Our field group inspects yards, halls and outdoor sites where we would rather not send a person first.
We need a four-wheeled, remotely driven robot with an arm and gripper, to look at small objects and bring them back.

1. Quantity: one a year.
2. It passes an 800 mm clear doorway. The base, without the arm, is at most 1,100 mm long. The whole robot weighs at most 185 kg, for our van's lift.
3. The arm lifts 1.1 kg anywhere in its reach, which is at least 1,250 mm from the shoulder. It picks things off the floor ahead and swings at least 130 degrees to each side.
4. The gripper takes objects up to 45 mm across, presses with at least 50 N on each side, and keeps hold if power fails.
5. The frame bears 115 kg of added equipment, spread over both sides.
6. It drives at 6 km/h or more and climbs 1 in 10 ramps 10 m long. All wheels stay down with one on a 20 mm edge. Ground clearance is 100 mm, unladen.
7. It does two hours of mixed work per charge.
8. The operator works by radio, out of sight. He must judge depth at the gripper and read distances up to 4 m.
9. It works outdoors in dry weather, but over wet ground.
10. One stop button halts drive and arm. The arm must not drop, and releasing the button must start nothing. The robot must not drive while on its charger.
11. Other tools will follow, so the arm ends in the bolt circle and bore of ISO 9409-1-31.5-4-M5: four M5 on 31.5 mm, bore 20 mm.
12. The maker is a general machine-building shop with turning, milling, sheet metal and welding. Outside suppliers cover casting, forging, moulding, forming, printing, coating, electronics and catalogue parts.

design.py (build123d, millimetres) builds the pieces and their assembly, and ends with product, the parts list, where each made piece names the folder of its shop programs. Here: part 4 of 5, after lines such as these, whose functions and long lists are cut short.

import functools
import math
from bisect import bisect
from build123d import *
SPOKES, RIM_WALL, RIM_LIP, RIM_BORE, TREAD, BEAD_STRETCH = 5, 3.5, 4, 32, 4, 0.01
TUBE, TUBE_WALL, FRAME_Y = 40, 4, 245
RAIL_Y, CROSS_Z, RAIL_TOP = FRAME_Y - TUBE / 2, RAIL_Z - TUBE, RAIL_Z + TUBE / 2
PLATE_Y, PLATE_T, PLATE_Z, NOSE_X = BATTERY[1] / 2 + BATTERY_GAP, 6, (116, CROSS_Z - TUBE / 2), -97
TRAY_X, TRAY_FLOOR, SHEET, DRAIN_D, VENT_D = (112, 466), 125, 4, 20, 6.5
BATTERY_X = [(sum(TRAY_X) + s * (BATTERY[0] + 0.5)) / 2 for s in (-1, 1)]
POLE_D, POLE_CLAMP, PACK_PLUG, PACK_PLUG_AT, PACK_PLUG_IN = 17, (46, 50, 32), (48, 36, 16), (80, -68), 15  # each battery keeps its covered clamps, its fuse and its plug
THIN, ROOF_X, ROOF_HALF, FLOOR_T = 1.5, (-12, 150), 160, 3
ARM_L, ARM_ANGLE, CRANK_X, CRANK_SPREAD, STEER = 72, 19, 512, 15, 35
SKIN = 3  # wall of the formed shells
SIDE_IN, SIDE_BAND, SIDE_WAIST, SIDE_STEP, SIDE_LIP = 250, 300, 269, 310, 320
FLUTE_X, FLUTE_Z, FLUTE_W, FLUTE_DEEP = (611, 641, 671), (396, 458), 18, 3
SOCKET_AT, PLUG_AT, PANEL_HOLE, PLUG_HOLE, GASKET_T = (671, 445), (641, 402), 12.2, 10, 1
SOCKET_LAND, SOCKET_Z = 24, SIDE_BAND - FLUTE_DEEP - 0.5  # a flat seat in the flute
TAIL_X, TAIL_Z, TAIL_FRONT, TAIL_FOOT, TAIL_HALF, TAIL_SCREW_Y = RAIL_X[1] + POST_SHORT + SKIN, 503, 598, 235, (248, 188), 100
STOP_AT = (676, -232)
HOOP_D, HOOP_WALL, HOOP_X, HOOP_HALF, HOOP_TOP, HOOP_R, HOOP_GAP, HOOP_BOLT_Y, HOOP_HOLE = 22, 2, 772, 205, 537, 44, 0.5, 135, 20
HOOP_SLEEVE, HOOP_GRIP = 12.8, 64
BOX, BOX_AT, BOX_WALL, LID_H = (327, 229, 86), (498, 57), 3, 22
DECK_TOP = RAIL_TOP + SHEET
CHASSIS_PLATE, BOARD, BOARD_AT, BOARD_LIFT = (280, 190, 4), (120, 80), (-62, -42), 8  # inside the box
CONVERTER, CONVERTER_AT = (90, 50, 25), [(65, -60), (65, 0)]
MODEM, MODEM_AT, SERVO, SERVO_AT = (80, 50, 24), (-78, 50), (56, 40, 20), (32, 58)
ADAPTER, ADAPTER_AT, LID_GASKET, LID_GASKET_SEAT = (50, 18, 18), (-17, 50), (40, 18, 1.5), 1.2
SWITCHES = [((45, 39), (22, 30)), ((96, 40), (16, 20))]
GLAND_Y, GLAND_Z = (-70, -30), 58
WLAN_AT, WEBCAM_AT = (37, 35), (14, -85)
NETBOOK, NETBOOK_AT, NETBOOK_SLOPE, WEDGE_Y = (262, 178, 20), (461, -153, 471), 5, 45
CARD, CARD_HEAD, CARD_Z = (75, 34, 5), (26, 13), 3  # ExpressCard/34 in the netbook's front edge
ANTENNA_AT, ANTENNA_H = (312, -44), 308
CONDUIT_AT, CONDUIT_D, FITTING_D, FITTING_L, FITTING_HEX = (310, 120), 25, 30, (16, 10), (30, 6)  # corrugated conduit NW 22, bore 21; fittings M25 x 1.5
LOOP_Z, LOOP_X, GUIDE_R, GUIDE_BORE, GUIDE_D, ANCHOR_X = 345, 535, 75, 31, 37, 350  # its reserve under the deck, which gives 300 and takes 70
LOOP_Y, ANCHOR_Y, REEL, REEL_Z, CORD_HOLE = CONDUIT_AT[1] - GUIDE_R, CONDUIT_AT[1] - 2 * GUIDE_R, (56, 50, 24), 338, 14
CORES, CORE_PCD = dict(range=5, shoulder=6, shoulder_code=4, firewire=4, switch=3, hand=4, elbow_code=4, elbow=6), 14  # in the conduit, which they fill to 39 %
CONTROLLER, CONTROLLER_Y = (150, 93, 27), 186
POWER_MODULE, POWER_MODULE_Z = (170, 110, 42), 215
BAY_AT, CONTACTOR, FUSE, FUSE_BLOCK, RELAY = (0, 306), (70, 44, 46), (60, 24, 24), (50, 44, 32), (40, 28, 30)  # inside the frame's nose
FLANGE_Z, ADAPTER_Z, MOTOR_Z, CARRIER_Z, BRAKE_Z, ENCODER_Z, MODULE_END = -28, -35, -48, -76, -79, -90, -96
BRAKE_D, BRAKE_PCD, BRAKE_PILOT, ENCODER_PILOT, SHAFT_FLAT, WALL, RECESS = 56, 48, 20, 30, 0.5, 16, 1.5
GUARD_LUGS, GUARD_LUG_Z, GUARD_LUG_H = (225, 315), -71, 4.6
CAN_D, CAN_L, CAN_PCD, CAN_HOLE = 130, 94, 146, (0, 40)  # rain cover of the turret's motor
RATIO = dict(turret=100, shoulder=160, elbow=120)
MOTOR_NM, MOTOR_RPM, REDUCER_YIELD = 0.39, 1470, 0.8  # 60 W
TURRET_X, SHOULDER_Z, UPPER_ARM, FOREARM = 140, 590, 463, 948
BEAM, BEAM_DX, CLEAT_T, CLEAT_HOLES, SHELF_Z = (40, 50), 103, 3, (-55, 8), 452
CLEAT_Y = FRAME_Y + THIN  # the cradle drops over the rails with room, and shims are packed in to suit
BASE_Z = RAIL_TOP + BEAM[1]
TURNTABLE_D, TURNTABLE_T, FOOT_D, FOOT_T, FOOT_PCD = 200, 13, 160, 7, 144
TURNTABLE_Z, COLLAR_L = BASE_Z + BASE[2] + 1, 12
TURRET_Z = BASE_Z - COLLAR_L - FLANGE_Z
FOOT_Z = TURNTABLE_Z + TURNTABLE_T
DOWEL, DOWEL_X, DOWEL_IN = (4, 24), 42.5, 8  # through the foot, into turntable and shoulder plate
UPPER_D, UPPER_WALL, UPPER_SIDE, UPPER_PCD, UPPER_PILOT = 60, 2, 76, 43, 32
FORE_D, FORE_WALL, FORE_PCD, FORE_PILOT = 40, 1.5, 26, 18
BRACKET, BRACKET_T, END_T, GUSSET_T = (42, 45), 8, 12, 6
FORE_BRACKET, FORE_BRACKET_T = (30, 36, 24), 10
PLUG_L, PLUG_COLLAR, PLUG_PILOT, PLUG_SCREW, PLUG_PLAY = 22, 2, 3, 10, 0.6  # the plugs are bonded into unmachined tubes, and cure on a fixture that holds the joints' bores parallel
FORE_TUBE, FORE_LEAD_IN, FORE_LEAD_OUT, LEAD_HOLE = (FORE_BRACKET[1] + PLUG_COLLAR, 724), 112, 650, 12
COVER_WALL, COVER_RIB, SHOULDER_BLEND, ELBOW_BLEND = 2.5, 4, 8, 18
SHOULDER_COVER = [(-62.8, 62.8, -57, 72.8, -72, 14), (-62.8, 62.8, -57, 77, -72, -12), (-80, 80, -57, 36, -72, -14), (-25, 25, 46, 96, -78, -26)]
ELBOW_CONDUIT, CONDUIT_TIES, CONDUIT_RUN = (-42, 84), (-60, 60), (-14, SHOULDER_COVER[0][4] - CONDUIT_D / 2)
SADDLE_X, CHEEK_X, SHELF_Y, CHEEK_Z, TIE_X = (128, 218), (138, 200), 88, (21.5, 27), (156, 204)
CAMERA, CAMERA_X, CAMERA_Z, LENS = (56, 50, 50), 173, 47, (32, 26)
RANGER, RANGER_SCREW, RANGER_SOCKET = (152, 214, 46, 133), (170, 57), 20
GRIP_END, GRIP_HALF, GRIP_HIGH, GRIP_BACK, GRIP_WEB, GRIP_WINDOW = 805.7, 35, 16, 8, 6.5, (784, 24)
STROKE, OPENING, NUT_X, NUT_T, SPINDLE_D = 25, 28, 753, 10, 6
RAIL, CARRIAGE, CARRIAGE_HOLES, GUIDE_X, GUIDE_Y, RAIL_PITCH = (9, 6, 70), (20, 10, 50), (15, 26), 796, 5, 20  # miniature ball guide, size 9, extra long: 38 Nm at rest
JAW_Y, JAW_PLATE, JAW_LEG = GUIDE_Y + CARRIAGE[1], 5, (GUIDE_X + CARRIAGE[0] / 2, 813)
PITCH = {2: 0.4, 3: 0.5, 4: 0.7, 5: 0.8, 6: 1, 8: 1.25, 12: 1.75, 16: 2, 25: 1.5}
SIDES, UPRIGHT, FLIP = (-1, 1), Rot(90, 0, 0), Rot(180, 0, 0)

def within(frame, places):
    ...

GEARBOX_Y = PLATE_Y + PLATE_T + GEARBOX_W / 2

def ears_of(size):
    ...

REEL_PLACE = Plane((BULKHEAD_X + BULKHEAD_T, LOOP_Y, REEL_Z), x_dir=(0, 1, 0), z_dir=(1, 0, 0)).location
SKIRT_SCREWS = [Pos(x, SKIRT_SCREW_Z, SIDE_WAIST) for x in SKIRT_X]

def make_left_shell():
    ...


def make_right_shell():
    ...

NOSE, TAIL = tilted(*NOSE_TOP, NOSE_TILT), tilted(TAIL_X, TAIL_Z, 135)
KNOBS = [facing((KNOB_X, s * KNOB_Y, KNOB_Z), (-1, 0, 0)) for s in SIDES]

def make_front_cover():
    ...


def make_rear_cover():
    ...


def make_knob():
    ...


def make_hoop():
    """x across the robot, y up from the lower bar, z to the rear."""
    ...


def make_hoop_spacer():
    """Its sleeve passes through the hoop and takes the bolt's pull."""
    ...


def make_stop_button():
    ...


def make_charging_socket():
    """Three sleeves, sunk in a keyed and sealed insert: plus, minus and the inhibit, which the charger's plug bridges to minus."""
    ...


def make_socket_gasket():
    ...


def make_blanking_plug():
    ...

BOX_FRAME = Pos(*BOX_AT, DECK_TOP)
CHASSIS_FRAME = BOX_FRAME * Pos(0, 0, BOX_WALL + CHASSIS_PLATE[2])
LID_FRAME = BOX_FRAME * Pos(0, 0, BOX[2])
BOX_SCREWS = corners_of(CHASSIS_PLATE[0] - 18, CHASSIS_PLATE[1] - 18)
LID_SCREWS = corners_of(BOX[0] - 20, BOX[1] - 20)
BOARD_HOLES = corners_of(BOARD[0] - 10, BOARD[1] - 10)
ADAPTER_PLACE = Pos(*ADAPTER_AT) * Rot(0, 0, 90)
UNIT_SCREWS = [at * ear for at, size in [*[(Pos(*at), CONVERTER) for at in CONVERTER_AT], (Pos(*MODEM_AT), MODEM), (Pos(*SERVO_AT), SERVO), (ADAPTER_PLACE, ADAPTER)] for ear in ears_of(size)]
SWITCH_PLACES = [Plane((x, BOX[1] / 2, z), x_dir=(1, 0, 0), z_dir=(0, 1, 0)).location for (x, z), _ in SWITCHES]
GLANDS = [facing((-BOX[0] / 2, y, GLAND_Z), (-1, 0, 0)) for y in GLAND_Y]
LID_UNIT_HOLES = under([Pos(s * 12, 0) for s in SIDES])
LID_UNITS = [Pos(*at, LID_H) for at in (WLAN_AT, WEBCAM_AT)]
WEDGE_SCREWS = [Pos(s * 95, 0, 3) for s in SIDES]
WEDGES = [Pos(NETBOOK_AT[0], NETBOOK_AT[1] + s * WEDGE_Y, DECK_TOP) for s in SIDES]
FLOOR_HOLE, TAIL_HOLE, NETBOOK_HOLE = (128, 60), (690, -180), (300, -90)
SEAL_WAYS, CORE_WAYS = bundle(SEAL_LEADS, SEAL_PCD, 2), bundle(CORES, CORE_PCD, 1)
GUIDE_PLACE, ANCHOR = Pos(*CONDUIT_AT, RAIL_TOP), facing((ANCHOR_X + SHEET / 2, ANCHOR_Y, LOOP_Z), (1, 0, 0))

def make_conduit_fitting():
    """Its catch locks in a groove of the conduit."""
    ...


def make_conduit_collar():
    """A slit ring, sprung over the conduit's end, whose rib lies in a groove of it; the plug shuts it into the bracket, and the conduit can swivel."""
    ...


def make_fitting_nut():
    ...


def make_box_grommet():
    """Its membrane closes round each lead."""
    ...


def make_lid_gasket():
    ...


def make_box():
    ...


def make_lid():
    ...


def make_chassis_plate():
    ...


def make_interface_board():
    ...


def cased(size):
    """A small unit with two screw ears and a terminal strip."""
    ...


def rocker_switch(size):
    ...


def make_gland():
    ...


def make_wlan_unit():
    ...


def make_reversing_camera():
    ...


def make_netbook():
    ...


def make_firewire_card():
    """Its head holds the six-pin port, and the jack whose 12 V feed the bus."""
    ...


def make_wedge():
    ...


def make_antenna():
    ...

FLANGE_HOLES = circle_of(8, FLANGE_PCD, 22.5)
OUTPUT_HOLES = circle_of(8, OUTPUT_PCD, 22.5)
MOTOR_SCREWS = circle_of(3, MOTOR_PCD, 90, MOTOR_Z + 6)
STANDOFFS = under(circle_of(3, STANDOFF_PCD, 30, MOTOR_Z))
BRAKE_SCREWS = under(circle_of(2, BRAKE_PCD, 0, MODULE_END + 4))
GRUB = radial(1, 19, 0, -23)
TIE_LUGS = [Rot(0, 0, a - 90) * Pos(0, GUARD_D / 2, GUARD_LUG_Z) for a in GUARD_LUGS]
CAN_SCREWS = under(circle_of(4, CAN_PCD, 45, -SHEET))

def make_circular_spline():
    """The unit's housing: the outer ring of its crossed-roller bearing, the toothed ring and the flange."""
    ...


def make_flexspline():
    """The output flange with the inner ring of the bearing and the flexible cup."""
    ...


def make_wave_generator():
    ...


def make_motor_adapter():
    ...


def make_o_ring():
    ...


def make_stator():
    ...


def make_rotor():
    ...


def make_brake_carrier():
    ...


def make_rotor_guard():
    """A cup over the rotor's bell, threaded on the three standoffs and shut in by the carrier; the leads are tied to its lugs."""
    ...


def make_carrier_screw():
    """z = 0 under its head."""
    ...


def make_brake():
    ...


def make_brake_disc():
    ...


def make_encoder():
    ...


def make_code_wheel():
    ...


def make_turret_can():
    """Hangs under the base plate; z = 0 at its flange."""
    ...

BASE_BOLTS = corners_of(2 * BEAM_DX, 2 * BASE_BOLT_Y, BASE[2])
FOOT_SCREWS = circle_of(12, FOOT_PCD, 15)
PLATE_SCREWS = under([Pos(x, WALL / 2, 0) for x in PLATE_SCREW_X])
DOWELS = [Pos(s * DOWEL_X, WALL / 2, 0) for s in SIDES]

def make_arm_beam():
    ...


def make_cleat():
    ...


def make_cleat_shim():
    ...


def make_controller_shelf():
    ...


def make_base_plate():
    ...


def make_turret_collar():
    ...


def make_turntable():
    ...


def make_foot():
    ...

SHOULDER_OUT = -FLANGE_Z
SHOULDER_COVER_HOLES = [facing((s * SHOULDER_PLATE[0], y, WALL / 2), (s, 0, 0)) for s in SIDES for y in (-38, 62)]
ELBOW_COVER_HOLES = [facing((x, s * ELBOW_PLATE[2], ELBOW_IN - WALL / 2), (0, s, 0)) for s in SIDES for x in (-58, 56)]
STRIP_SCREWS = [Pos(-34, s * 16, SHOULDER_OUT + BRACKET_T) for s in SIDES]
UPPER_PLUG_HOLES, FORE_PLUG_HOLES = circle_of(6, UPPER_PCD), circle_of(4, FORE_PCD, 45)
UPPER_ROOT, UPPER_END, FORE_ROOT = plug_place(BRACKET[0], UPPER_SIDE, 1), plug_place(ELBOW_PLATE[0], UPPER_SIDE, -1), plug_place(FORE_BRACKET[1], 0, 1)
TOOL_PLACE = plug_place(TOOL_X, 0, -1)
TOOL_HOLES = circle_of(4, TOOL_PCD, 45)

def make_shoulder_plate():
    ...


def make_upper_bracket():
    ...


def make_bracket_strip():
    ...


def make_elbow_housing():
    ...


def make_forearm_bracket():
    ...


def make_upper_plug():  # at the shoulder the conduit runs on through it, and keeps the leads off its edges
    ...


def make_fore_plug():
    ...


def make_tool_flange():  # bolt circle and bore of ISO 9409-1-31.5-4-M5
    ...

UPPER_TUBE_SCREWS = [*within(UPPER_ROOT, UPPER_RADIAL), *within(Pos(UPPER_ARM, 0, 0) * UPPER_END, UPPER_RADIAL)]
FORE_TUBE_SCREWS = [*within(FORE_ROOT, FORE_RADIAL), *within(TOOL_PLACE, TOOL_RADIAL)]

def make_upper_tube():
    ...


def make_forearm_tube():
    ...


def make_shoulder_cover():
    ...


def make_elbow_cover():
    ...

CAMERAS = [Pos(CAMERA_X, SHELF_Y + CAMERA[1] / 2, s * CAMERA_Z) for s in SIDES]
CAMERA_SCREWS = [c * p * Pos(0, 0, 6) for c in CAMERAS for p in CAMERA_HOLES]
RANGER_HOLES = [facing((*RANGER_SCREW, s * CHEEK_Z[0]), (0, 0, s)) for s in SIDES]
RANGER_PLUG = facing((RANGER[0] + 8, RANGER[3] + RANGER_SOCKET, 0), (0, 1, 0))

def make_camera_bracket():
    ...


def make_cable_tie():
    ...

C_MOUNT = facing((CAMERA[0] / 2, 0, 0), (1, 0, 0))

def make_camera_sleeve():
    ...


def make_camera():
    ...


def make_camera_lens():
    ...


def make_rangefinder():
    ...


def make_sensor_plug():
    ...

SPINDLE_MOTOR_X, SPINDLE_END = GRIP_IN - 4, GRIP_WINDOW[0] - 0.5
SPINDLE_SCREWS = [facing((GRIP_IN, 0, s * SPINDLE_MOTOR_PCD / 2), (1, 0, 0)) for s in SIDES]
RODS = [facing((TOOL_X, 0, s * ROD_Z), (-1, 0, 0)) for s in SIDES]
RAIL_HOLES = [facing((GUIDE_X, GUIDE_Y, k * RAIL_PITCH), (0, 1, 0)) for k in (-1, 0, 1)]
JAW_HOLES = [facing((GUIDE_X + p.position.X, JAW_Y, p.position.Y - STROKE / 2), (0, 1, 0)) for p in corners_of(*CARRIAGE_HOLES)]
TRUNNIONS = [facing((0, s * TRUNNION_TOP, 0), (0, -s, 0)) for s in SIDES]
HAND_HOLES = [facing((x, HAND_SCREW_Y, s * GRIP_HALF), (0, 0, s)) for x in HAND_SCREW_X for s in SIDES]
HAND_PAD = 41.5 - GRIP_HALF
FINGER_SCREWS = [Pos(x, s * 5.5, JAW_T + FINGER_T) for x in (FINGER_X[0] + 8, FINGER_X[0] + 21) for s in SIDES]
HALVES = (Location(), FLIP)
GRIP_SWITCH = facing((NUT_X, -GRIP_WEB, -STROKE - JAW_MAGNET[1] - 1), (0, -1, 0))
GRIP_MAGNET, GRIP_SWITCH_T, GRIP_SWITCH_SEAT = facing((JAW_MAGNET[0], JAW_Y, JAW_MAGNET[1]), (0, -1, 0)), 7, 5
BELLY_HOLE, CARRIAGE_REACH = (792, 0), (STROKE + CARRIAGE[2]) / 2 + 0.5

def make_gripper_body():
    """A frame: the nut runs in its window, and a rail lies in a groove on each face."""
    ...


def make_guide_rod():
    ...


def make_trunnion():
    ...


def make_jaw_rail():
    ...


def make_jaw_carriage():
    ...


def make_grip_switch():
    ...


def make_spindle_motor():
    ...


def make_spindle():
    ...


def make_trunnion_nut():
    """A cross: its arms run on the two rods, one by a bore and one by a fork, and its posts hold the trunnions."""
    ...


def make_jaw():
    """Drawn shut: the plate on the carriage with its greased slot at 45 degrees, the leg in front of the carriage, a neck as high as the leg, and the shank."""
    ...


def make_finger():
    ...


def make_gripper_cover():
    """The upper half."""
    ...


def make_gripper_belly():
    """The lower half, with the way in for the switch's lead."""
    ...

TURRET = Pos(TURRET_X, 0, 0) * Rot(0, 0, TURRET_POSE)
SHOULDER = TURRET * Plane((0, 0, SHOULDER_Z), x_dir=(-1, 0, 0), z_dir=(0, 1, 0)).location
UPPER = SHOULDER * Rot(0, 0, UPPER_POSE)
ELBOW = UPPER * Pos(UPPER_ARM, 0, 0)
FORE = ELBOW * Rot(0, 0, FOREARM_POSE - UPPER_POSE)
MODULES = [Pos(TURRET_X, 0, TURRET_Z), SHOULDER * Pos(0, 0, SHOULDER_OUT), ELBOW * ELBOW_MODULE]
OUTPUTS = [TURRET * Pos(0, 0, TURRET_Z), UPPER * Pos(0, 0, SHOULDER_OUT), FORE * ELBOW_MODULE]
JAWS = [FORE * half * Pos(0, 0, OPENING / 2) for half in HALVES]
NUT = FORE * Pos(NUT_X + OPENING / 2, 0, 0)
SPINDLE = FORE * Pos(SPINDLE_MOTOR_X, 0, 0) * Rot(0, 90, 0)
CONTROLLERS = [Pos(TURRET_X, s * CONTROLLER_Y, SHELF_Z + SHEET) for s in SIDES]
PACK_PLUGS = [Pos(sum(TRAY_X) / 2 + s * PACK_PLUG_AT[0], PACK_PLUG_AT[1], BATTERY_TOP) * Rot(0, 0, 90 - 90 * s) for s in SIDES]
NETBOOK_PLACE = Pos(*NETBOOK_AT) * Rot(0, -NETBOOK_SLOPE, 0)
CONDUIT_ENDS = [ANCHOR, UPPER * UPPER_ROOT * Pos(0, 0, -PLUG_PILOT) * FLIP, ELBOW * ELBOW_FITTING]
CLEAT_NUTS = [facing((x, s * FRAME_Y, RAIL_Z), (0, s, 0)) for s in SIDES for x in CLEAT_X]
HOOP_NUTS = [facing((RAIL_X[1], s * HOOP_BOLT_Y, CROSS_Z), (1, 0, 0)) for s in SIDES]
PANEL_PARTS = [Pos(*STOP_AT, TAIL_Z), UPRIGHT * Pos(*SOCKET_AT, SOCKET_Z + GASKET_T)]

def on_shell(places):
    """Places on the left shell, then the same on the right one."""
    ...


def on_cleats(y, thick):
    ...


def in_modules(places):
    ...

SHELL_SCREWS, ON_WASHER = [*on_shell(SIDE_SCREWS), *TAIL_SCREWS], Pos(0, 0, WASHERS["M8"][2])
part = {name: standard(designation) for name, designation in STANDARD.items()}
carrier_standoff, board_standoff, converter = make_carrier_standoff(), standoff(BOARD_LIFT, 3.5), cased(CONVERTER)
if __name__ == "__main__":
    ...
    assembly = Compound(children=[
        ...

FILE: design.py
        *[p * make_conduit_fitting() for p in CONDUIT_ENDS[::2]],  # Conduit fitting
        CONDUIT_ENDS[1] * make_conduit_collar(),  # Conduit collar-1
        *[p * Pos(0, 0, -wall) * FLIP * make_fitting_nut() for p, wall in zip(CONDUIT_ENDS[::2], (SHEET, COVER_WALL))],  # Fitting nut
        REEL_PLACE * cased(REEL),  # Spring reel-1
        *[REEL_PLACE * p * part["Reel screw"] for p in ears_of(REEL)],  # Reel screw
        BOX_FRAME * make_box(),  # Box-1
        BOX_FRAME * Pos(*FLOOR_HOLE, BOX_WALL) * make_box_grommet(),  # Box grommet-1
        BOX_FRAME * Pos(0, 0, BOX_WALL) * make_chassis_plate(),  # Chassis plate-1
        *[CHASSIS_FRAME * p * part["Box screw"] for p in BOX_SCREWS],  # Box screw
        *[CHASSIS_FRAME * Pos(*at) * converter for at in CONVERTER_AT],  # Converter
        CHASSIS_FRAME * Pos(*MODEM_AT) * cased(MODEM),  # Radio modem-1
        CHASSIS_FRAME * Pos(*SERVO_AT) * cased(SERVO),  # Gripper controller-1
        CHASSIS_FRAME * ADAPTER_PLACE * cased(ADAPTER),  # CAN adapter-1
        *[CHASSIS_FRAME * p * part["Unit screw"] for p in UNIT_SCREWS],  # Unit screw
        *[CHASSIS_FRAME * Pos(*BOARD_AT) * p * board_standoff for p in BOARD_HOLES],  # Board standoff
        CHASSIS_FRAME * Pos(*BOARD_AT, BOARD_LIFT) * make_interface_board(),  # Interface board-1
        *[CHASSIS_FRAME * Pos(*BOARD_AT, BOARD_LIFT + 1.6) * p * part["Board screw"] for p in BOARD_HOLES],  # Board screw
        BOX_FRAME * SWITCH_PLACES[0] * rocker_switch(SWITCHES[0][1]),  # Main switch-1
        BOX_FRAME * SWITCH_PLACES[1] * rocker_switch(SWITCHES[1][1]),  # Arm switch-1
        *[BOX_FRAME * p * make_gland() for p in GLANDS],  # Gland
        LID_FRAME * make_lid(),  # Lid-1
        *[LID_FRAME * Pos(0, 0, 12) * p * part["Lid screw"] for p in LID_SCREWS],  # Lid screw
        LID_FRAME * LID_UNITS[0] * make_wlan_unit(),  # WLAN unit-1
        LID_FRAME * LID_UNITS[1] * make_reversing_camera(),  # Reversing camera-1
        *[LID_FRAME * u * make_lid_gasket() for u in LID_UNITS],  # Lid gasket
        *[LID_FRAME * u * Pos(0, 0, -BOX_WALL) * p * part["Lid unit screw"] for u in LID_UNITS for p in LID_UNIT_HOLES],  # Lid unit screw
        *[w * make_wedge() for w in WEDGES],  # Wedge
        *[w * p * part["Wedge screw"] for w in WEDGES for p in WEDGE_SCREWS],  # Wedge screw
        NETBOOK_PLACE * make_netbook(),  # Netbook-1
        NETBOOK_PLACE * make_firewire_card(),  # FireWire card-1
        Pos(*ANTENNA_AT, DECK_TOP) * make_antenna(),  # Antenna-1
        Pos(*ANTENNA_AT, RAIL_TOP) * FLIP * part["Antenna nut"],  # Antenna nut-1

        UPRIGHT * make_left_shell(),  # Left shell-1
        Rot(0, 0, 180) * UPRIGHT * make_right_shell(),  # Right shell-1
        NOSE.location * make_front_cover(),  # Front cover-1
        TAIL.location * make_rear_cover(),  # Rear cover-1
        *[p * part["Shell washer"] for p in (*SHELL_SCREWS, *KNOBS)],  # Shell washer
        *[p * ON_WASHER * part["Shell screw"] for p in SHELL_SCREWS],  # Shell screw
        *[p * part["Skirt screw"] for p in on_shell(SKIRT_SCREWS)],  # Skirt screw
        *[p * ON_WASHER * make_knob() for p in KNOBS],  # Knob
        PANEL_PARTS[0] * make_stop_button(),  # Stop button-1
        PANEL_PARTS[1] * make_charging_socket(),  # Charging socket-1
        *[p * Pos(0, 0, -z) * FLIP * part["Panel nut"] for p, z in zip(PANEL_PARTS, (SKIN, SKIN + GASKET_T))],  # Panel nut
        PANEL_PARTS[1] * make_socket_gasket(),  # Socket gasket-1
        UPRIGHT * Pos(*PLUG_AT, SIDE_BAND - FLUTE_DEEP + 0.4) * make_blanking_plug(),  # Blanking plug-1
        *[p * make_hoop_spacer() for p in HOOP_NUTS],  # Hoop spacer
        Plane((HOOP_X, 0, CROSS_Z), x_dir=(0, 1, 0), z_dir=(1, 0, 0)).location * make_hoop(),  # Hoop-1
        *[p * Pos(0, 0, HOOP_GRIP) * part["Hoop bolt"] for p in HOOP_NUTS],  # Hoop bolt

        *[Pos(TURRET_X + s * BEAM_DX, 0, RAIL_TOP + BEAM[1] / 2) * make_arm_beam() for s in SIDES],  # Arm beam
        *[p * make_cleat() for p in on_cleats(CLEAT_Y, CLEAT_T)],  # Cleat
        *[p * make_cleat_shim() for p in on_cleats(FRAME_Y, THIN)],  # Cleat shim
        *[c * Pos(0, 0, -SHEET) * make_controller_shelf() for c in CONTROLLERS],  # Controller shelf
        *[p * Pos(0, 0, THIN + CLEAT_T) * part["Cleat screw"] for p in CLEAT_NUTS],  # Cleat screw
        Pos(TURRET_X, 0, BASE_Z) * make_base_plate(),  # Base plate-1
        *[Pos(TURRET_X, 0, BASE_Z) * p * part["Base bolt"] for p in BASE_BOLTS],  # Base bolt
        Pos(TURRET_X, 0, BASE_Z - COLLAR_L) * make_turret_collar(),  # Turret collar-1
        Pos(TURRET_X, 0, BASE_Z) * make_turret_can(),  # Turret can-1
        *[Pos(TURRET_X, 0, BASE_Z) * p * part["Can screw"] for p in CAN_SCREWS],  # Can screw

        *[m * make_circular_spline() for m in MODULES],  # Circular spline
        *[o * make_flexspline() for o in OUTPUTS],  # Flexspline
        *[m * make_wave_generator() for m in MODULES],  # Wave generator
        *[p * part["Wave generator screw"] for p in in_modules(GRUB)],  # Wave generator screw
        *[m * Pos(0, 0, ADAPTER_Z - 0.6) * make_o_ring() for m in MODULES],  # O-ring
        *[m * make_motor_adapter() for m in MODULES],  # Motor adapter
        *[m * make_stator() for m in MODULES],  # Stator
        *[m * make_rotor() for m in MODULES],  # Rotor
        *[p * part["Motor screw"] for p in in_modules(MOTOR_SCREWS)],  # Motor screw
        *[p * carrier_standoff for p in in_modules(STANDOFFS)],  # Carrier standoff
        *[m * Pos(0, 0, BRAKE_Z) * make_brake_carrier() for m in MODULES],  # Brake carrier
        *[m * make_rotor_guard() for m in MODULES],  # Rotor guard
        *[p * Pos(0, 0, MOTOR_Z - BRAKE_Z) * make_carrier_screw() for p in in_modules(STANDOFFS)],  # Carrier screw
        *[m * make_brake() for m in MODULES],  # Brake
        *[m * make_brake_disc() for m in MODULES],  # Brake disc
        *[m * make_encoder() for m in MODULES],  # Encoder
        *[m * make_code_wheel() for m in MODULES],  # Code wheel
        *[p * part["Brake screw"] for p in in_modules(BRAKE_SCREWS)],  # Brake screw
        *[p * Pos(0, 0, FLANGE_Z + WALL) * part["Reducer screw"] for p in in_modules(FLANGE_HOLES)],  # Reducer screw
        *[o * p * Pos(0, 0, t) * part["Output screw"] for o, t in zip(OUTPUTS, (FOOT_Z - TURRET_Z, BRACKET_T)) for p in OUTPUT_HOLES],  # Output screw
        *[OUTPUTS[2] * p * Pos(0, 0, FORE_BRACKET_T) * part["Forearm screw"] for p in OUTPUT_HOLES],  # Forearm screw

        TURRET * Pos(0, 0, TURNTABLE_Z) * make_turntable(),  # Turntable-1
        TURRET * Pos(0, 0, FOOT_Z) * make_foot(),  # Foot-1
        *[TURRET * Pos(0, 0, FOOT_Z - DOWEL_IN) * p * part["Dowel"] for p in DOWELS],  # Dowel
        *[TURRET * Pos(0, 0, FOOT_Z + FOOT_T) * p * part["Foot screw"] for p in FOOT_SCREWS],  # Foot screw
        SHOULDER * make_shoulder_plate(),  # Shoulder plate-1
        *[TURRET * Pos(0, 0, FOOT_Z) * p * part["Shoulder plate screw"] for p in PLATE_SCREWS],  # Shoulder plate screw
        SHOULDER * make_shoulder_cover(),  # Shoulder cover-1
        UPPER * make_upper_bracket(),  # Upper bracket-1
        UPPER * Pos(STRIP_SCREWS[0].position.X, 0, SHOULDER_OUT + BRACKET_T) * make_bracket_strip(),  # Bracket strip-1
        *[UPPER * p * Pos(0, 0, 1.5) * part["Strip screw"] for p in STRIP_SCREWS],  # Strip screw
        *[p * make_upper_plug() for p in (UPPER * UPPER_ROOT, ELBOW * UPPER_END)],  # Upper plug
        *[p * Pos(0, 0, -END_T) * h * FLIP * part["Upper plug screw"] for p in (UPPER * UPPER_ROOT, ELBOW * UPPER_END) for h in UPPER_PLUG_HOLES],  # Upper plug screw
        UPPER * Pos(0, 0, UPPER_SIDE) * make_upper_tube(),  # Upper tube-1
        ELBOW * make_elbow_housing(),  # Elbow housing-1
        ELBOW * make_elbow_cover(),  # Elbow cover-1
        *[p * Pos(0, 0, COVER_WALL + 0.3) * part["Cover screw"] for p in (*within(SHOULDER, SHOULDER_COVER_HOLES), *within(ELBOW, ELBOW_COVER_HOLES))],  # Cover screw
        FORE * make_forearm_bracket(),  # Forearm bracket-1
        FORE * FORE_ROOT * make_fore_plug(),  # Fore plug-1
        *[FORE * FORE_ROOT * Pos(0, 0, -10) * h * FLIP * part["Fore plug screw"] for h in FORE_PLUG_HOLES],  # Fore plug screw
        FORE * make_forearm_tube(),  # Forearm tube-1
        FORE * TOOL_PLACE * make_tool_flange(),  # Tool flange-1
        *[p * part["Tube screw"] for p in (*within(UPPER, UPPER_TUBE_SCREWS), *within(FORE, FORE_TUBE_SCREWS))],  # Tube screw

        FORE * make_camera_bracket(),  # Camera bracket-1
        *[FORE * Pos(x, 0, 0) * make_cable_tie() for x in TIE_X],  # Cable tie
        *[FORE * c * make_camera() for c in CAMERAS],  # Camera
        *[FORE * c * C_MOUNT * make_camera_lens() for c in CAMERAS],  # Camera lens
        *[FORE * c * make_camera_sleeve() for c in CAMERAS],  # Camera sleeve
        *[FORE * p * part["Camera screw"] for p in CAMERA_SCREWS],  # Camera screw
        FORE * make_rangefinder(),  # Rangefinder-1

        *[FORE * p * Pos(0, 0, CHEEK_Z[1] - CHEEK_Z[0]) * part["Rangefinder screw"] for p in RANGER_HOLES],  # Rangefinder screw
        FORE * RANGER_PLUG * make_sensor_plug(),  # Sensor plug-1

        FORE * make_gripper_body(),  # Gripper body-1
        *[FORE * TOOL_PLACE * Pos(0, 0, -GRIP_BACK) * p * FLIP * part["Tool screw"] for p in TOOL_HOLES],  # Tool screw
        SPINDLE * make_spindle_motor(),  # Spindle motor-1
        SPINDLE * make_spindle(),  # Spindle-1
        *[FORE * p * part["Spindle motor screw"] for p in SPINDLE_SCREWS],  # Spindle motor screw
        NUT * make_trunnion_nut(),  # Trunnion nut-1
        *[NUT * p * make_trunnion() for p in TRUNNIONS],  # Trunnion
        *[FORE * p * FLIP * make_guide_rod() for p in RODS],  # Guide rod
        *[FORE * half * make_jaw_rail() for half in HALVES],  # Jaw rail
        *[FORE * half * p * Pos(0, 0, RAIL[1] - 3.5) * part["Rail screw"] for half in HALVES for p in RAIL_HOLES],  # Rail screw
        *[j * make_jaw_carriage() for j in JAWS],  # Jaw carriage
        *[j * make_jaw() for j in JAWS],  # Jaw
        *[j * p * Pos(0, 0, JAW_PLATE) * part["Jaw screw"] for j in JAWS for p in JAW_HOLES],  # Jaw screw
        JAWS[1] * GRIP_MAGNET * FLIP * part["Magnet"],  # Magnet-1
        *[j * make_finger() for j in JAWS],  # Finger
        *[j * p * part["Finger screw"] for j in JAWS for p in FINGER_SCREWS],  # Finger screw
        FORE * make_grip_switch(),  # Grip switch-1
        FORE * GRIP_SWITCH * Pos(0, 0, GRIP_SWITCH_SEAT) * part["Grip switch screw"],  # Grip switch screw-1
        FORE * make_gripper_cover(),  # Gripper cover-1
        FORE * FLIP * make_gripper_belly(),  # Gripper belly-1
        *[FORE * half * p * Pos(0, 0, HAND_PAD) * part["Hand screw"] for half in HALVES for p in HAND_HOLES],  # Hand screw
    ])

    # ------------------------------------------------------------ names of copies
    def one(name, *numbers):
        return [f"{name}-{n}" for n in numbers or (1,)]

    def lot(name, count, k=0):
        """The k-th lot of count copies."""
        return [f"{name}-{count * k + n + 1}" for n in range(count)]

    def each(k, *names):
        return [f"{name}-{k + 1}" for name in names]

    def spot(place, *local):
        return [round(v, 3) for v in (place * Pos(*local)).position] if local else [round(v, 3) for v in place.position]

    def way(place, *local):
        return [round(v, 6) for v in (place * Pos(*(local or (0, 0, 1)))).position - place.position]

    def made(material, finish, *names):
        return {name: {"folder": name.lower().replace(" ", "_"), "material": material, "finish": finish} for name in names}

    def bought(what, finish, grams, material="steel", **more):
        return {"bought": what, "finish": finish, "grams": grams, "material": material, **more}

    def threads(places, d, deep, male=False, pitch=None):
        return [{"male": male, "d": d, "pitch": pitch or PITCH[d], "from": spot(p), "to": spot(p, 0, 0, -deep)} for p in places]

    def put(copies, direction, travel):
        return {"put": copies, "from": list(direction), "travel": travel}

    def group(name, steps, direction, travel):
        return [{"group": name, "steps": steps}, put([f"@{name}"], direction, travel)]

    def singly(name, places, first=0, travel=25):
        """Screws that each go in along their own axis."""
        return [put(one(name, first + k + 1), way(p), travel) for k, p in enumerate(places)]

    UP, DOWN, AHEAD, BEHIND, OUT = (0, 0, 1), (0, 0, -1), (-1, 0, 0), (1, 0, 0), [(0, -1, 0), (0, 1, 0)]
    HANDS, AXES = ("left", "right"), ("turret", "shoulder", "elbow")
    ALU, HARD_ALU, STEEL, BLACK, ANODISED, ORANGE = "aluminium 6061-T6", "aluminium 7075-T6", "mild steel S235", "black paint", "#cc6a1c anodised aluminium", "#f8500f paint"
    REDUCER = "strain wave reducer unit, size 20, with crossed-roller output bearing and lip seal"
    MOTOR = "flat brushless motor 90 mm, 24 V 60 W, with Hall sensors"
    BRAKE = "spring-applied brake 24 V 6 W, 0.5 Nm, held open at 12 V 1.5 W"
    ENCODER = "absolute multi-turn kit encoder 5 V, SSI, 12 + 16 bit, without battery"
    FRONT_TYRE, REAR_TYRE = "pneumatic block tyre 4.00-8 with inner tube, 2 bar", "pneumatic block tyre 4.10/3.50-6 with inner tube, 2 bar"
    ROD_END_UNIT = "sealed rod end ISO 12240-4, series K, size 8, female M8"
    DRIVE = "geared wheelchair motor 24 V 320 W, right-angle, 32:1, with spring-applied brake"
    STEERING = "worm-geared motor 24 V 60 W with angle sensor"
    SPINDLE_DRIVE = "geared brushless motor 19 mm, 24 V 12 W, 19:1, with encoder, thrust bearing and M6 spindle"
    CAMERA_UNIT = "FireWire colour camera 12 V 2 W, C mount"

    # ------------------------------------------------------------ a joint module
    def module_fixed(k):
        return [*each(k, "Circular spline", "O-ring", "Motor adapter", "Stator", "Rotor guard", "Brake carrier", "Brake", "Encoder"), *lot("Motor screw", 3, k), *lot("Carrier standoff", 3, k),
                *lot("Carrier screw", 3, k), *lot("Brake screw", 2, k), *lot("Reducer screw", 8, k)]

    def module_output(k):
        return [*each(k, "Flexspline"), *(lot("Output screw", 8, k) if k < 2 else lot("Forearm screw", 8))]

    def module_steps(k):
        out, back = way(MODULES[k]), way(MODULES[k], 0, 0, -1)
        motor = [{"put": each(k, "Motor adapter")}, put(each(k, "Stator", "Rotor"), back, 40), put(lot("Motor screw", 3, k), out, 25), put(each(k, "O-ring"), out, 25), put(each(k, "Wave generator"), out, 25),
                 *singly("Wave generator screw", within(MODULES[k], GRUB), k), put(each(k, "Rotor guard"), back, 55), put(lot("Carrier standoff", 3, k), back, 40),
                 put(each(k, "Brake carrier"), back, 25), put(lot("Carrier screw", 3, k), back, 50),
                 put(each(k, "Brake", "Brake disc"), back, 25), put(each(k, "Encoder", "Code wheel"), back, 15), put(lot("Brake screw", 2, k), back, 25)]
        return [put(each(k, "Circular spline", "Flexspline"), back, 45), *group(f"{AXES[k]} motor", motor, back, 45), put(lot("Reducer screw", 8, k), out, 50)]

    def tyre_steps(end, k, wheel):
        """The rim's halves close on the empty tyre, which is pumped up afterwards."""
        return [{"put": each(k, f"{end} inner rim")}, put(each(k, f"{end} tyre"), OUT[k], 100), put(each(k, f"{end} rim"), OUT[k], 40), put(lot("Rim screw", SPOKES, wheel), OUT[1 - k], 70)]

    def joint_drive(k):
        ratio = RATIO[AXES[k]]
        return {"joint": AXES[k], "by": each(k, "Stator", "Rotor"), "rated": round(MOTOR_NM * ratio * REDUCER_YIELD), "peak": (107, 120, 113)[k], "speed": round(MOTOR_RPM * 6 / ratio), "brake": True}

    def hinge(name, on, moves, place, **more):
        return {"name": name, "type": "hinge", "on": on, "moves": moves, "at": spot(place), "axis": way(place), **more}

    def slide(name, moves, place, axis, **more):
        return {"name": name, "type": "slide", "on": "forearm", "moves": moves, "at": spot(place), "axis": axis, **more}

    ALONG, ACROSS, ABOVE = way(FORE, 1, 0, 0), way(FORE), way(FORE, 0, 1, 0)
    minus = lambda v: [-c for c in v]
    GRIP_RANGE = [-OPENING / 2, STROKE - OPENING / 2]

    # ------------------------------------------------------------ wiring
    def lead(d, finish, *runs):
        """A cable through runs of (body, frame, points), tangent to its way at each point."""
        marks = [(body, (frame * Pos(*p)).position) for body, frame, points in runs for p in points]
        chords = [(b - a).normalized() for (_, a), (_, b) in zip(marks, marks[1:])]
        ways = [chords[0], *((a + b).normalized() for a, b in zip(chords, chords[1:])), chords[-1]]
        return {"d": d, "finish": finish, "through": [[body, [round(v, 1) for v in at], [round(v, 3) for v in along]] for (body, at), along in zip(marks, ways)]}

    def chassis(*points):
        return "chassis", Location(), points

    def boxed(*points):
        return "chassis", CHASSIS_FRAME, points

    def tie(body, frame, x, *rounds):
        """A cable tie drawn round the circles (y, z, r)."""
        outmost = lambda c, s: max(((x, y + r * c, z + r * s) for y, z, r in rounds), key=lambda p: p[1] * c + p[2] * s)
        return lead(3, "white plastic", (body, frame, [outmost(math.cos(k * math.pi / 8), math.sin(k * math.pi / 8)) for k in range(17)]))

    RED, DARK, GREY, WHITE, AMBER = "red rubber", "black rubber", "grey rubber", "white rubber", "#f07828 rubber"
    FRONT_CELL, REAR_CELL, MODULE_FACE, RELAY_FACE = *BATTERY_X, TRAY_X[0] - SHEET - POWER_MODULE[2], RELAY[2] - PLATE_Y
    RISER, FLOOR_X, FLOOR_Y, BRAKE_R = CONDUIT_AT, BOX_AT[0] + FLOOR_HOLE[0], BOX_AT[1] + FLOOR_HOLE[1], BRAKE_D / 2
    BLOCK_FACE, CONTACTOR_FACE, SOCKETS = FUSE_BLOCK[2] - PLATE_Y, CONTACTOR[2] - PLATE_Y, PLATE_Y - CONTROLLER[2] + 9
    BIGHT, ELBOW_RUN, MOTOR_PLUG = (LOOP_X + GUIDE_R, LOOP_Y, LOOP_Z), (21, -26), (52, MOTOR_Z - 16)

    def into_box(name, dy):
        """Under the deck, dy beside the hole, and up through the seal in the box's floor."""
        x, y, _ = SEAL_WAYS[name].position + Vector(FLOOR_X, FLOOR_Y)
        low = 420 + (FLOOR_X - x) / 1.6
        return chassis((540, FLOOR_Y + dy, low - 4), (x - 24, y + dy / 8, low - 2), (x, y, 441), (x, y, 447), (x, y, 474))

    def core(body, fitting, name, *depths):
        """A lead's points in a conduit's fitting."""
        return body, fitting * CORE_WAYS[name], [(0, 0, z) for z in depths]

    # corrugated conduit round the shoulder; as the turret turns, it runs in and out of the guide, and the reel keeps its loop drawn back
    SHOULDER_HOSE = lead(
        CONDUIT_D, DARK, ("chassis", ANCHOR, [(0, 0, 2), (0, 0, 60)]),
        chassis((LOOP_X - 30, ANCHOR_Y, LOOP_Z), *[(LOOP_X + GUIDE_R * math.sin(a), LOOP_Y - GUIDE_R * math.cos(a), LOOP_Z) for a in (k * math.pi / 8 for k in range(9))], (LOOP_X - 30, RISER[1], LOOP_Z),
                (RISER[0] + GUIDE_R + 30, RISER[1], LOOP_Z),
                *[(RISER[0] + GUIDE_R * (1 - math.sin(a)), RISER[1], LOOP_Z + GUIDE_R * (1 - math.cos(a))) for a in (k * math.pi / 8 for k in range(5))], (*RISER, DECK_TOP), (*RISER, 490), (309, 108, 536), (305, 72, 566), (299, 23, 574)),
        ("turret", SHOULDER, [(-129, -13, -57), (-97, -13, -83), *[(x, *CONDUIT_RUN) for x in range(CONDUIT_TIES[0], CONDUIT_TIES[1] + 1, 20)], (94, -15, -83), (131, -22, -56), (144, -36, 9), (125, -52, 93),
                              (84, -56, 125), (47, -47, 125)]),
        ("upper arm", UPPER, [(-22, 2, 93), (1, 1, 80), (22, 0, UPPER_SIDE), (BRACKET[0] + PLUG_L + 4, 0, UPPER_SIDE)]))
    ELBOW_HOSE = lead(
        CONDUIT_D, DARK, ("upper arm", CONDUIT_ENDS[2], [(0, 0, 2), (0, 0, FITTING_L[0] + 2)]), ("upper arm", ELBOW, [(-40, 100, 79), (-34, 120, 60), (-25, 128, 30), (-15, 120, 0), (-7, 100, -20), (2, 72, -28)]),
        ("forearm", FORE, [(-22, 12, -33), (20, 24, -31), (58, *ELBOW_RUN), (76, *ELBOW_RUN), (100, *ELBOW_RUN)]))

    def drawn_in(hose, fitting, name, until):
        """A lead keeps its place in the bundle along a conduit."""
        aside, runs = (fitting * CORE_WAYS[name]).position - fitting.position, []
        for body, at, along in hose["through"][1:until]:
            aside -= Vector(along) * aside.dot(Vector(along))
            runs.append((body, Pos(aside), [at]))
        return runs

    def to_shoulder(name, until=-14):
        """The shoulder's own leads leave the conduit between its two ties."""
        return core("chassis", ANCHOR, name, -30, -12, 12), *drawn_in(SHOULDER_HOSE, ANCHOR, name, until)

    def to_elbow(name):
        return *to_shoulder(name, -2), core("upper arm", CONDUIT_ENDS[1], name, 8, -12, -40, -320)

    def to_forearm(name):
        y, z = dict(hand=(5, 69), switch=(6, 74), range=(4, 79), firewire=(3, 84))[name]
        return (*to_elbow(name), ("upper arm", ELBOW, [(-76, y, z), (-63, y + 3, z), (-52, 12 + y, z + 3), (-45, 34, z + 5)]), core("upper arm", CONDUIT_ENDS[2], name, -12, 6),
                *drawn_in(ELBOW_HOSE, CONDUIT_ENDS[2], name, -2))

    def from_controller(side, x):
        return chassis((x, side * 153.5, 474), (x, side * 152, 488), (x, side * 134, 498), (x + 2, side * 117, 478), (x + 14, side * 108, 425), (x + 48, ANCHOR_Y / 2 + side * 56, 368))

    def from_box(name, dy, *inside):
        return backward(chassis((266, ANCHOR_Y + dy + 4, 372), (286, 22 + dy, 405), (350, 74 + dy, 416)), into_box(name, dy - 14), boxed(*inside))

    def backward(*runs):
        return [(body, frame, points[::-1]) for body, frame, points in runs[::-1]]

    def from_card(across):
        return "chassis", NETBOOK_PLACE, [(-NETBOOK[0] / 2 - CARD_HEAD[0] - x, across, CARD_Z + CARD[2]) for x in (0, 10)]

    def to_plug(k, side):
        """From the left or right clamp of a battery, over its lid, to its plug."""
        run = [(-44, -104, 307), (-51, -104, 307), (-63, -98, 308), (-70, -83, 309), (-80, -76, 309), (-84, -76, 309)] if side < 0 else \
              [(-28, 92, 307), (-28, 78, 307), (-28, 0, 311), (-32, -32, 309), (-52, -55, 309), (-80, -60, 309), (-84, -60, 309)]
        return chassis(*[(sum(TRAY_X) / 2 - SIDES[k] * x, y, z) for x, y, z in run])

    def from_plug(k, across):
        return "chassis", PACK_PLUGS[k], [(2 * PACK_PLUG[0] - PACK_PLUG_IN + x, across, PACK_PLUG[2] / 2) for x in (-2, 4)]

    POWER_LEADS = [  # the series link lies in the harness: with either plug pulled, the robot is dead
        *[lead(8, (RED, DARK)[k != (side > 0)], to_plug(k, side)) for k in (0, 1) for side in SIDES],
        lead(8, RED, from_plug(0, -8), chassis((104, -51, 310), (99, -34, 312), (116, -20, 313), (150, -22, 310), (230, -26, 317), (262, -27, 320), (316, -27, 320), (350, -28, 313), (440, -24, 308), (470, -24, 309), (481, -40, 309),
                                               (472, -55, 309)), *backward(from_plug(1, 8))),
        lead(8, RED, from_plug(0, 8), chassis((102, -84, 314), (76, -120, 333), (30, -130, 336))),
        lead(8, RED, chassis((-30, -130, 336), (-50, -128, 336), (-70, -122, 313), (-54, -118, 290), (-35, -118, 290))),
        lead(8, RED, chassis((0, CONTACTOR_FACE, 292), (0, -74, 288), (14, -52, 262), (42, -45, 252), (MODULE_FACE, -45, 252))),
        lead(8, DARK, from_plug(1, -8), chassis((484, -66, 309), (497, -38, 309), (480, -12, 313), (440, -10, 318), (370, 6, 319), (316, 4, 320), (262, -12, 320), (180, -8, 315), (112, -8, 316), (44, -25, 305), (24, -25, 275), (44, -25, 253), (MODULE_FACE, -25, 252))),
        lead(5, DARK, chassis((SOCKET_AT[0], 18 - SOCKET_Z - GASKET_T, SOCKET_AT[1]), (SOCKET_AT[0] - 2, -266, SOCKET_AT[1] - 3), (655, -256, 420), (620, -245, 388), (560, -204, 356), (500, -182, 354), (450, -166, 368), (404, -146, 374),
                              (350, -126, 366), (200, -128, 353), (80, -116, 350), (50, -106, 320), (44, -98, 270), (26, -98, 248), (14, RELAY_FACE, 246))),
        lead(5, DARK, chassis((14, RELAY_FACE, 238), (18, -98, 234), (22, -94, 220), (21, -99, 207), (20, BLOCK_FACE, 204))),
        lead(3, GREY, chassis((4, RELAY_FACE, 250), (8, -98, 248), (26, -74, 238), (46, -56, 240), (MODULE_FACE, -55, 252))),  # drive inhibit
        lead(6, RED, chassis((-35, -108, 282), (-52, -106, 274), (-56, -98, 240), (-32, -92, 212), (-8, BLOCK_FACE, 208))),
        lead(6, RED, chassis((0, CONTACTOR_FACE, 278), (0, -80, 268), (2, -78, 232), (4, -92, 212), (4, BLOCK_FACE, 210))),
        lead(6, DARK, chassis((MODULE_FACE, -36, 252), (42, -36, 246), (34, -56, 205), (22, -88, 184), (18, BLOCK_FACE, 182))),
        lead(8, DARK, chassis((-8, BLOCK_FACE, 192), (-8, -80, 196), (-10, 30, 290), (-10, 94, 336), (-10, SOCKETS, 338.5))),
        lead(6, GREY, chassis((8, BLOCK_FACE, 192), (8, -80, 196), (10, -42, 270), (66, -44, 340), (160, -36, 352), (250, 10, 400), (330, 56, 424)), into_box("feed", -4), boxed((116, 74, 46), (70, 76, 50), (52, 84, 36), (50, 98, 32))),
    ]
    DRIVE_LEADS = [
        *[lead(10, DARK, chassis((222, s * GEARBOX_Y, 300), (218, s * (GEARBOX_Y - 2), 324), (192, s * 170, 340), (172, s * 144, 341), (138, s * 102, 340), (62, s * 72, 328), (22, s * 66, 290), (38, s * 64, 256),
                                 (MODULE_FACE, s * 64, 252))) for s in SIDES],
        lead(7, DARK, ("axle", Location(), [(CRANK_X + 26, -140, 200), (CRANK_X + 22, -162, 204)]),
             chassis((506, -178, 246), (490, -176, 310), (440, -172, 352), (396, -160, 374), (366, -140, 374), (325, -108, 358), (240, -60, 334), (100, -5, 325), (40, 0, 308), (24, 0, 275), (44, 0, 253), (MODULE_FACE, 0, 252))),
        lead(5, GREY, chassis((MODULE_FACE, 25, 252), (44, 25, 253), (26, 25, 278), (50, 22, 320), (165, 10, 350), (250, 30, 402), (330, 64, 424)), into_box("drive", -10), boxed((112, 34, 45), (20, -30, 42), (-8, -42, 30), (-10, -42, 18))),
        lead(5, RED, chassis((-20, CONTACTOR_FACE, 304), (-18, -72, 314), (60, -30, 345), (165, -12, 354), (250, 20, 408), (330, 60, 432)), into_box("coil", 2), boxed((108, 48, 56), (10, -50, 48), (-28, -72, 32), (-30, -74, 18))),
        lead(4, RED, chassis((*STOP_AT, TAIL_Z - 28), (STOP_AT[0] + 2, STOP_AT[1] + 6, 464), (TAIL_HOLE[0] - 3, TAIL_HOLE[1] - 14, 459), (*TAIL_HOLE, 444), (660, -150, 422), (540, -40, 420), (500, 50, 420)), into_box("stop", -26),
             boxed((108, 20, 40), (0, -60, 40), (-50, -72, 30), (-52, -74, 18))),
    ]
    BOX_LEADS = [
        lead(6, GREY, boxed((40, 98, 32), (40, 82, 38), (74, 36, 44), (104, 8, 38), (108, 0, 25))),
        lead(4, RED, boxed((110, 0, 22), (120, -12, 30), (120, -48, 30), (110, -60, 22))),
        lead(4, RED, boxed((24, -60, 19), (20, -60, 32), (-50, -20, 36), (-72, -11, 30), (-74, -10, 18))),
        lead(4, RED, boxed((45, 98, 32), (43, 82, 36), (0, 20, 40), (-28, -8, 32), (-30, -10, 18))),
        lead(4, RED, boxed((96, 98, 33), (92, 82, 40), (10, 12, 46), (-50, -8, 34), (-52, -10, 18))),
        lead(3, RED, boxed((104, 8, 25), (98, 16, 36), (66, 40, 34), (54, 44, 28), (52, 44, 20))),  # logic supply
        lead(4, GREY, boxed((-112, 50, 18), (-114, 46, 32), (-104, 10, 36), (-97, -9, 30), (-96, -10, 18))),
        lead(3, DARK, chassis((*ANTENNA_AT, DECK_TOP - 12), (ANTENNA_AT[0] + 3, ANTENNA_AT[1] + 8, 423), (334, -2, 421), (400, 34, 425), (490, 96, 428)), into_box("aerial", 14), boxed((108, 70, 46), (60, 62, 56), (-46, 50, 36), (-50, 50, 24))),
        lead(4, GREY, boxed((10, 58, 14), (7, 60, 28), (-8, 66, 32), (-17, 68, 28), (-17, 68, 18))),
        lead(4, GREY, boxed((-17, 60, 18), (-18, 58, 30), (-60, 10, 44), (-112, -30, 34), (-114, -42, 18))),
        lead(4, WHITE, boxed((*WLAN_AT, 101), (*WLAN_AT, 86), (10, 20, 66), (-120, GLAND_Y[1] + 2, GLAND_Z - 7), (-160, GLAND_Y[1] + 2, GLAND_Z - 7)),
             chassis((310, BOX_AT[1] + GLAND_Y[1] + 2, 507), (286, 18, 505), (276, -20, 496), (284, -75, 478), (312, -104, 468), (331, -104, 467))),
        lead(4, DARK, boxed((-17, 30, 12), (-19, 26, 30), (-60, -8, 52), (-120, GLAND_Y[1] - 2, GLAND_Z - 7), (-160, GLAND_Y[1] - 2, GLAND_Z - 7)),
             chassis((310, BOX_AT[1] + GLAND_Y[1] - 2, 507), (290, 16, 505), (281, -20, 496), (289, -72, 478), (312, -94, 468), (331, -94, 467))),  # the CAN adapter's USB lead
        lead(6, DARK, boxed((24, 0, 19), (20, -2, 34), (-40, -45, 52), (-120, GLAND_Y[0] - 1.6, GLAND_Z - 7), (-160, GLAND_Y[0] - 1.6, GLAND_Z - 7)),
             chassis((310, BOX_AT[1] + GLAND_Y[0] - 1.6, 507), (294, -22, 503), (291, -50, 490), (308, -76, 470), (331, -80, 467))),
        lead(3, RED, boxed((24, 8, 19), (20, 6, 34), (-40, -38, 52), (-120, GLAND_Y[0] + 3.1, GLAND_Z - 7), (-160, GLAND_Y[0] + 3.1, GLAND_Z - 7)),
             chassis((310, BOX_AT[1] + GLAND_Y[0] + 3.1, 507), (290, -16, 501), (279, -50, 480), (273, -110, 464), (280, -153, 464)), *backward(from_card(-9))),  # bus power for the cameras
        lead(3, DARK, chassis((628, 24, 575), (612, -20, 574), (590, -60, 562), (578, -68, 530), (573, -61, 502), (572, -61, 492), (572, -64, 488))),
    ]
    ARM_LEADS = [
        # turret: under the bay's roof, and up into the can
        lead(6, GREY, chassis((32, SOCKETS, 338.5), (36, 100, 340), (90, 66, 350), (152, 48, 356), (162, 44, 374), (TURRET_X + 4, CAN_HOLE[1] + 2, 392), (TURRET_X, CAN_HOLE[1] + 3, 406), (TURRET_X, MOTOR_PLUG[0], 428), (TURRET_X, MOTOR_PLUG[0], TURRET_Z + MOTOR_PLUG[1]))),
        lead(4, DARK, chassis((53, SOCKETS, 338.5), (56, 100, 338), (100, 52, 346), (152, 36, 356), (162, 35, 374), (TURRET_X + 4, CAN_HOLE[1] - 4, 392), (TURRET_X, CAN_HOLE[1] - 3, 406), (TURRET_X, BRAKE_R + 5, 416), (TURRET_X, BRAKE_R, TURRET_Z + ENCODER_Z - 3))),
        *[lead(3, DARK, (body, module, [(8, *MOTOR_PLUG), (9, MOTOR_PLUG[0], MOTOR_Z - 28), (11, 42, BRAKE_Z - 5), (9, BRAKE_R - 1.5, BRAKE_Z - 6)])) for body, module in zip(("chassis", "turret", "upper arm"), MODULES)],
        *[lead(6, DARK, chassis((-31 - 10.5 * (s + 1), SOCKETS, 338.5), (-30 - 10 * (s + 1), 96, 338), (40, 50 + 30 * s, 353), (140, s * 80, 355), (168, s * 104, 378), (120, s * 118, 430), (90, s * 118, 478), (88, s * 134, 497),
                                (88, s * 152, 488), (88, s * 153.5, 474))) for s in SIDES],
        lead(5, GREY, chassis((11, SOCKETS, 338.5), (14, 98, 340), (70, 60, 336), (165, 28, 346), (250, 40, 404), (330, 70, 430)), into_box("bus", -16), boxed((112, 46, 48), (56, 46, 38), (44, 48, 30), (42, 48, 20))),
        lead(4, RED, chassis((-18, BLOCK_FACE, 192), (-18, -78, 196), (-20, -10, 280), (24, 20, 340), (165, 20, 356), (250, 48, 410), (330, 76, 424)), into_box("grip", 8), boxed((108, 68, 50), (56, 72, 38), (44, 68, 30), (42, 68, 20))),
        SHOULDER_HOSE, ELBOW_HOSE,
        lead(2, WHITE, ("chassis", REEL_PLACE, [(0, 0, 0)]), chassis((BIGHT[0] + CONDUIT_D / 2 + 3, *BIGHT[1:]))),
        tie("chassis", Pos(*BIGHT) * Rot(0, 0, 90), 0, (0, 0, CONDUIT_D / 2 + 2)),
        lead(CORES["shoulder"], GREY, from_controller(-1, 193), *to_shoulder("shoulder"),
             ("turret", SHOULDER, [(0, -20, CONDUIT_RUN[1]), (8, -34, -79), (9, -44, -65), (23, -47, -53), (39, -39, -43), (56, -12, -46), (53, 16, -58), (36, 40, -60), (14, 53, -59), (1, MOTOR_PLUG[0] + 1, -48),
                                   (0, MOTOR_PLUG[0], SHOULDER_OUT + MOTOR_PLUG[1])])),
        lead(CORES["shoulder_code"], DARK, from_controller(-1, 172), *to_shoulder("shoulder_code"),
             ("turret", SHOULDER, [(-4, -22, CONDUIT_RUN[1]), (2, -44, -80), (-2, -49, -65), (-21, -48, -53), (-38.3, -38.3, -43), (-52, -16, -49), (-42, 12, -61), (-12, 40, -64), (0, BRAKE_R, SHOULDER_OUT + ENCODER_Z - 3)])),
        lead(CORES["elbow"], GREY, from_controller(1, 193), *to_elbow("elbow"),
             ("upper arm", ELBOW, [(-76, -6, 80), (-63, -9, 81), (-53, -19, 86), (-39, -39, 92.5), (-22, -50, 101), (-2, -44, 106.8), (18, -33, 107), (44, -16, 107), (MOTOR_PLUG[0], -2, 100), (MOTOR_PLUG[0], 0, 88)])),
        lead(CORES["elbow_code"], DARK, from_controller(1, 172), *to_elbow("elbow_code"),
             ("upper arm", ELBOW, [(-76, -3, 84), (-63, -6, 86), (-52, -18, 91), (-38.3, -38.3, 97.5), (-25, -42, 104), (-8, -35, 106), (8, -31, 107), (22, -24, 108), (38, -8, 113), (BRAKE_R, 0, 117)])),
        lead(CORES["hand"], DARK, *from_box("hand", 0, (104, 58, 42), (62, 58, 32), (54, 58, 20)), *to_forearm("hand"),
             ("forearm", FORE, [(92, 24, -23), (106, 24, -20), (FORE_LEAD_IN + 2, 15.6, -11), (120, 7, -5), (145, 2, -2), (400, 0, 0), (SPINDLE_MOTOR_X - 72, 0, 0)])),
        lead(CORES["switch"], DARK, *from_box("switch", 6, (104, 62, 46), (62, 66, 32), (54, 66, 20)), *to_forearm("switch"),
             ("forearm", FORE, [(92, 20, -22), (104, 21, -18), (FORE_LEAD_IN - 2, 15.6, -11), (116, 5, -6), (145, -4, -4), (400, -10, 0), (FORE_LEAD_OUT - 30, -8, 0), (FORE_LEAD_OUT - 7, -11, 0), (FORE_LEAD_OUT, -19, 0),
                                (FORE_LEAD_OUT + 10, -25, 0), (694, -27, 0), (716, -45, 0), (750, -47, 0), (BELLY_HOLE[0] - 12, -45, 0), (BELLY_HOLE[0], -38, 0), (BELLY_HOLE[0] - 6, -28, -3), (760, -27, -16),
                                (744, -23, -25), (741, -14, -28), (NUT_X - 4, -10, -28)])),
        lead(CORES["range"], AMBER, *from_box("range", -7, (100, 34, 56), (0, -44, 56), (-70, -70, 34), (-74, -74, 18)), *to_forearm("range"),
             ("forearm", FORE, [(92, 21, -31), (114, 30, -32), (124, 62, -32), (120, 120, -22), (114, 192, -10), (136, 212, -4), (157, 200, 0), (RANGER[0] + 8, RANGER[3] + RANGER_SOCKET + 34, 0)])),
        lead(CORES["firewire"], WHITE, from_card(7), chassis((283, -134, 466), (288, -110, 468), (297, -94, 461), (*NETBOOK_HOLE, 446), (290, -86, 412), (264, -70, 372), (268, ANCHOR_Y - 14, 346)), *to_forearm("firewire"),
             ("forearm", FORE, [(92, 27, -27), (112, 34, -25), (118, 62, -20), (100, 96, -14), (40, 88, -10), (14, 122, -12), (60, 126, -34)]), ("forearm", FORE * CAMERAS[0], [(-62, -4, 0), (-CAMERA[0] / 2 - 14, -7.5, 0)])),
        lead(CORES["firewire"], WHITE, ("forearm", FORE * CAMERAS[0], [(-CAMERA[0] / 2 - 14, 7.5, 0), (-62, 8, 2)]), ("forearm", FORE, [(50, 140, -28), (-2, 126, 0), (50, 140, 28)]),
             ("forearm", FORE * CAMERAS[1], [(-62, -4, -2), (-CAMERA[0] / 2 - 14, -7.5, 0)])),
        *[tie("turret", SHOULDER, x, (*CONDUIT_RUN, CONDUIT_D / 2 + 1.5), *[(CONDUIT_RUN[0] + s * 6, SHOULDER_COVER[0][4] + 2, 3) for s in SIDES]) for x in CONDUIT_TIES],
        *[tie(body, MODULES[k] * TIE_LUGS[n], 0, (GUARD_LUG_H + 4, 0, 7), (4.6, -2, 3), (4.6, 2, 3)) for body, k, n in (("turret", 1, 0), ("turret", 1, 1), ("upper arm", 2, 0))],
        *[tie("forearm", FORE, x, (*ELBOW_RUN, CONDUIT_D / 2 + 1.5), (0, 0, FORE_D / 2 + 1.5)) for x in (58, 94)],
    ]

    product = {
        "name": "Hercules four-wheeled mobile manipulator",
        "yearly": 1,
        "pieces": {
            **made(STEEL, BLACK, "Battery tray", "Nose plate", "Cross tube", "Tail tube", "Rail", "Skirt bracket", "Short post", "Long post", "Spring spigot", "Axle beam", "Axle boss",
                   "Steering plate", "Spring seat", "Battery door", "Bay floor", "Bay roof", "Conduit anchor", "Hoop", "Hoop spacer", "Arm beam", "Cleat", "Controller shelf"),
            **made("structural steel S355", BLACK, "Side plate", "Bulkhead", "Pivot boss"),
            **made("structural steel S355", "zinc steel", "Kingpin", "Stub axle", "Steering arm", "Steering crank", "Tie rod"),
            **made("steel C45", "zinc steel", "Front hub"),
            **made("alloy steel 42CrMo4", "zinc steel", "Pivot pin"),
            **made(STEEL, "zinc steel", "Bearing spacer", "Outer ring spacer", "Bracket strip", "Cleat shim"),
            **made("spring steel", "zinc steel", "Spring"),
            **made(ALU, BLACK, "Deck", "Front inner rim", "Rear inner rim"),
            **made(ALU, "#b9bcc6 paint", "Front rim", "Rear rim", "Wheel cap"),
            **made(ALU, "aluminium", "Rear hub", "Chassis plate", "Motor adapter", "Brake carrier", "Upper plug", "Fore plug", "Tool flange", "Upper tube", "Forearm tube", "Gripper body"),
            **made(ALU, "#161618 anodised aluminium", "Base plate", "Turret collar", "Turntable"),
            **made(HARD_ALU, "#161618 anodised aluminium", "Jaw"),
            **made(ALU, ANODISED, "Foot", "Shoulder plate", "Upper bracket", "Elbow housing"),
            **made(HARD_ALU, ANODISED, "Forearm bracket"),
            **made(HARD_ALU, "aluminium", "Finger"),
            **made("brass C360", "brass", "Trunnion nut"),
            **made("ABS", ORANGE, "Left shell", "Right shell", "Front cover", "Rear cover"),
            **made("PA12", "#f9601c plastic", "Shoulder cover", "Elbow cover", "Gripper cover", "Gripper belly"),
            **made("PA12", "white plastic", "Camera bracket", "Wedge"),
            **made("PA12", "black plastic", "Turret can", "Conduit guide", "Conduit collar", "Rotor guard"),
            **made("rubber", DARK, "Lid gasket"),
            **made("FR4", "green plastic", "Interface board"),
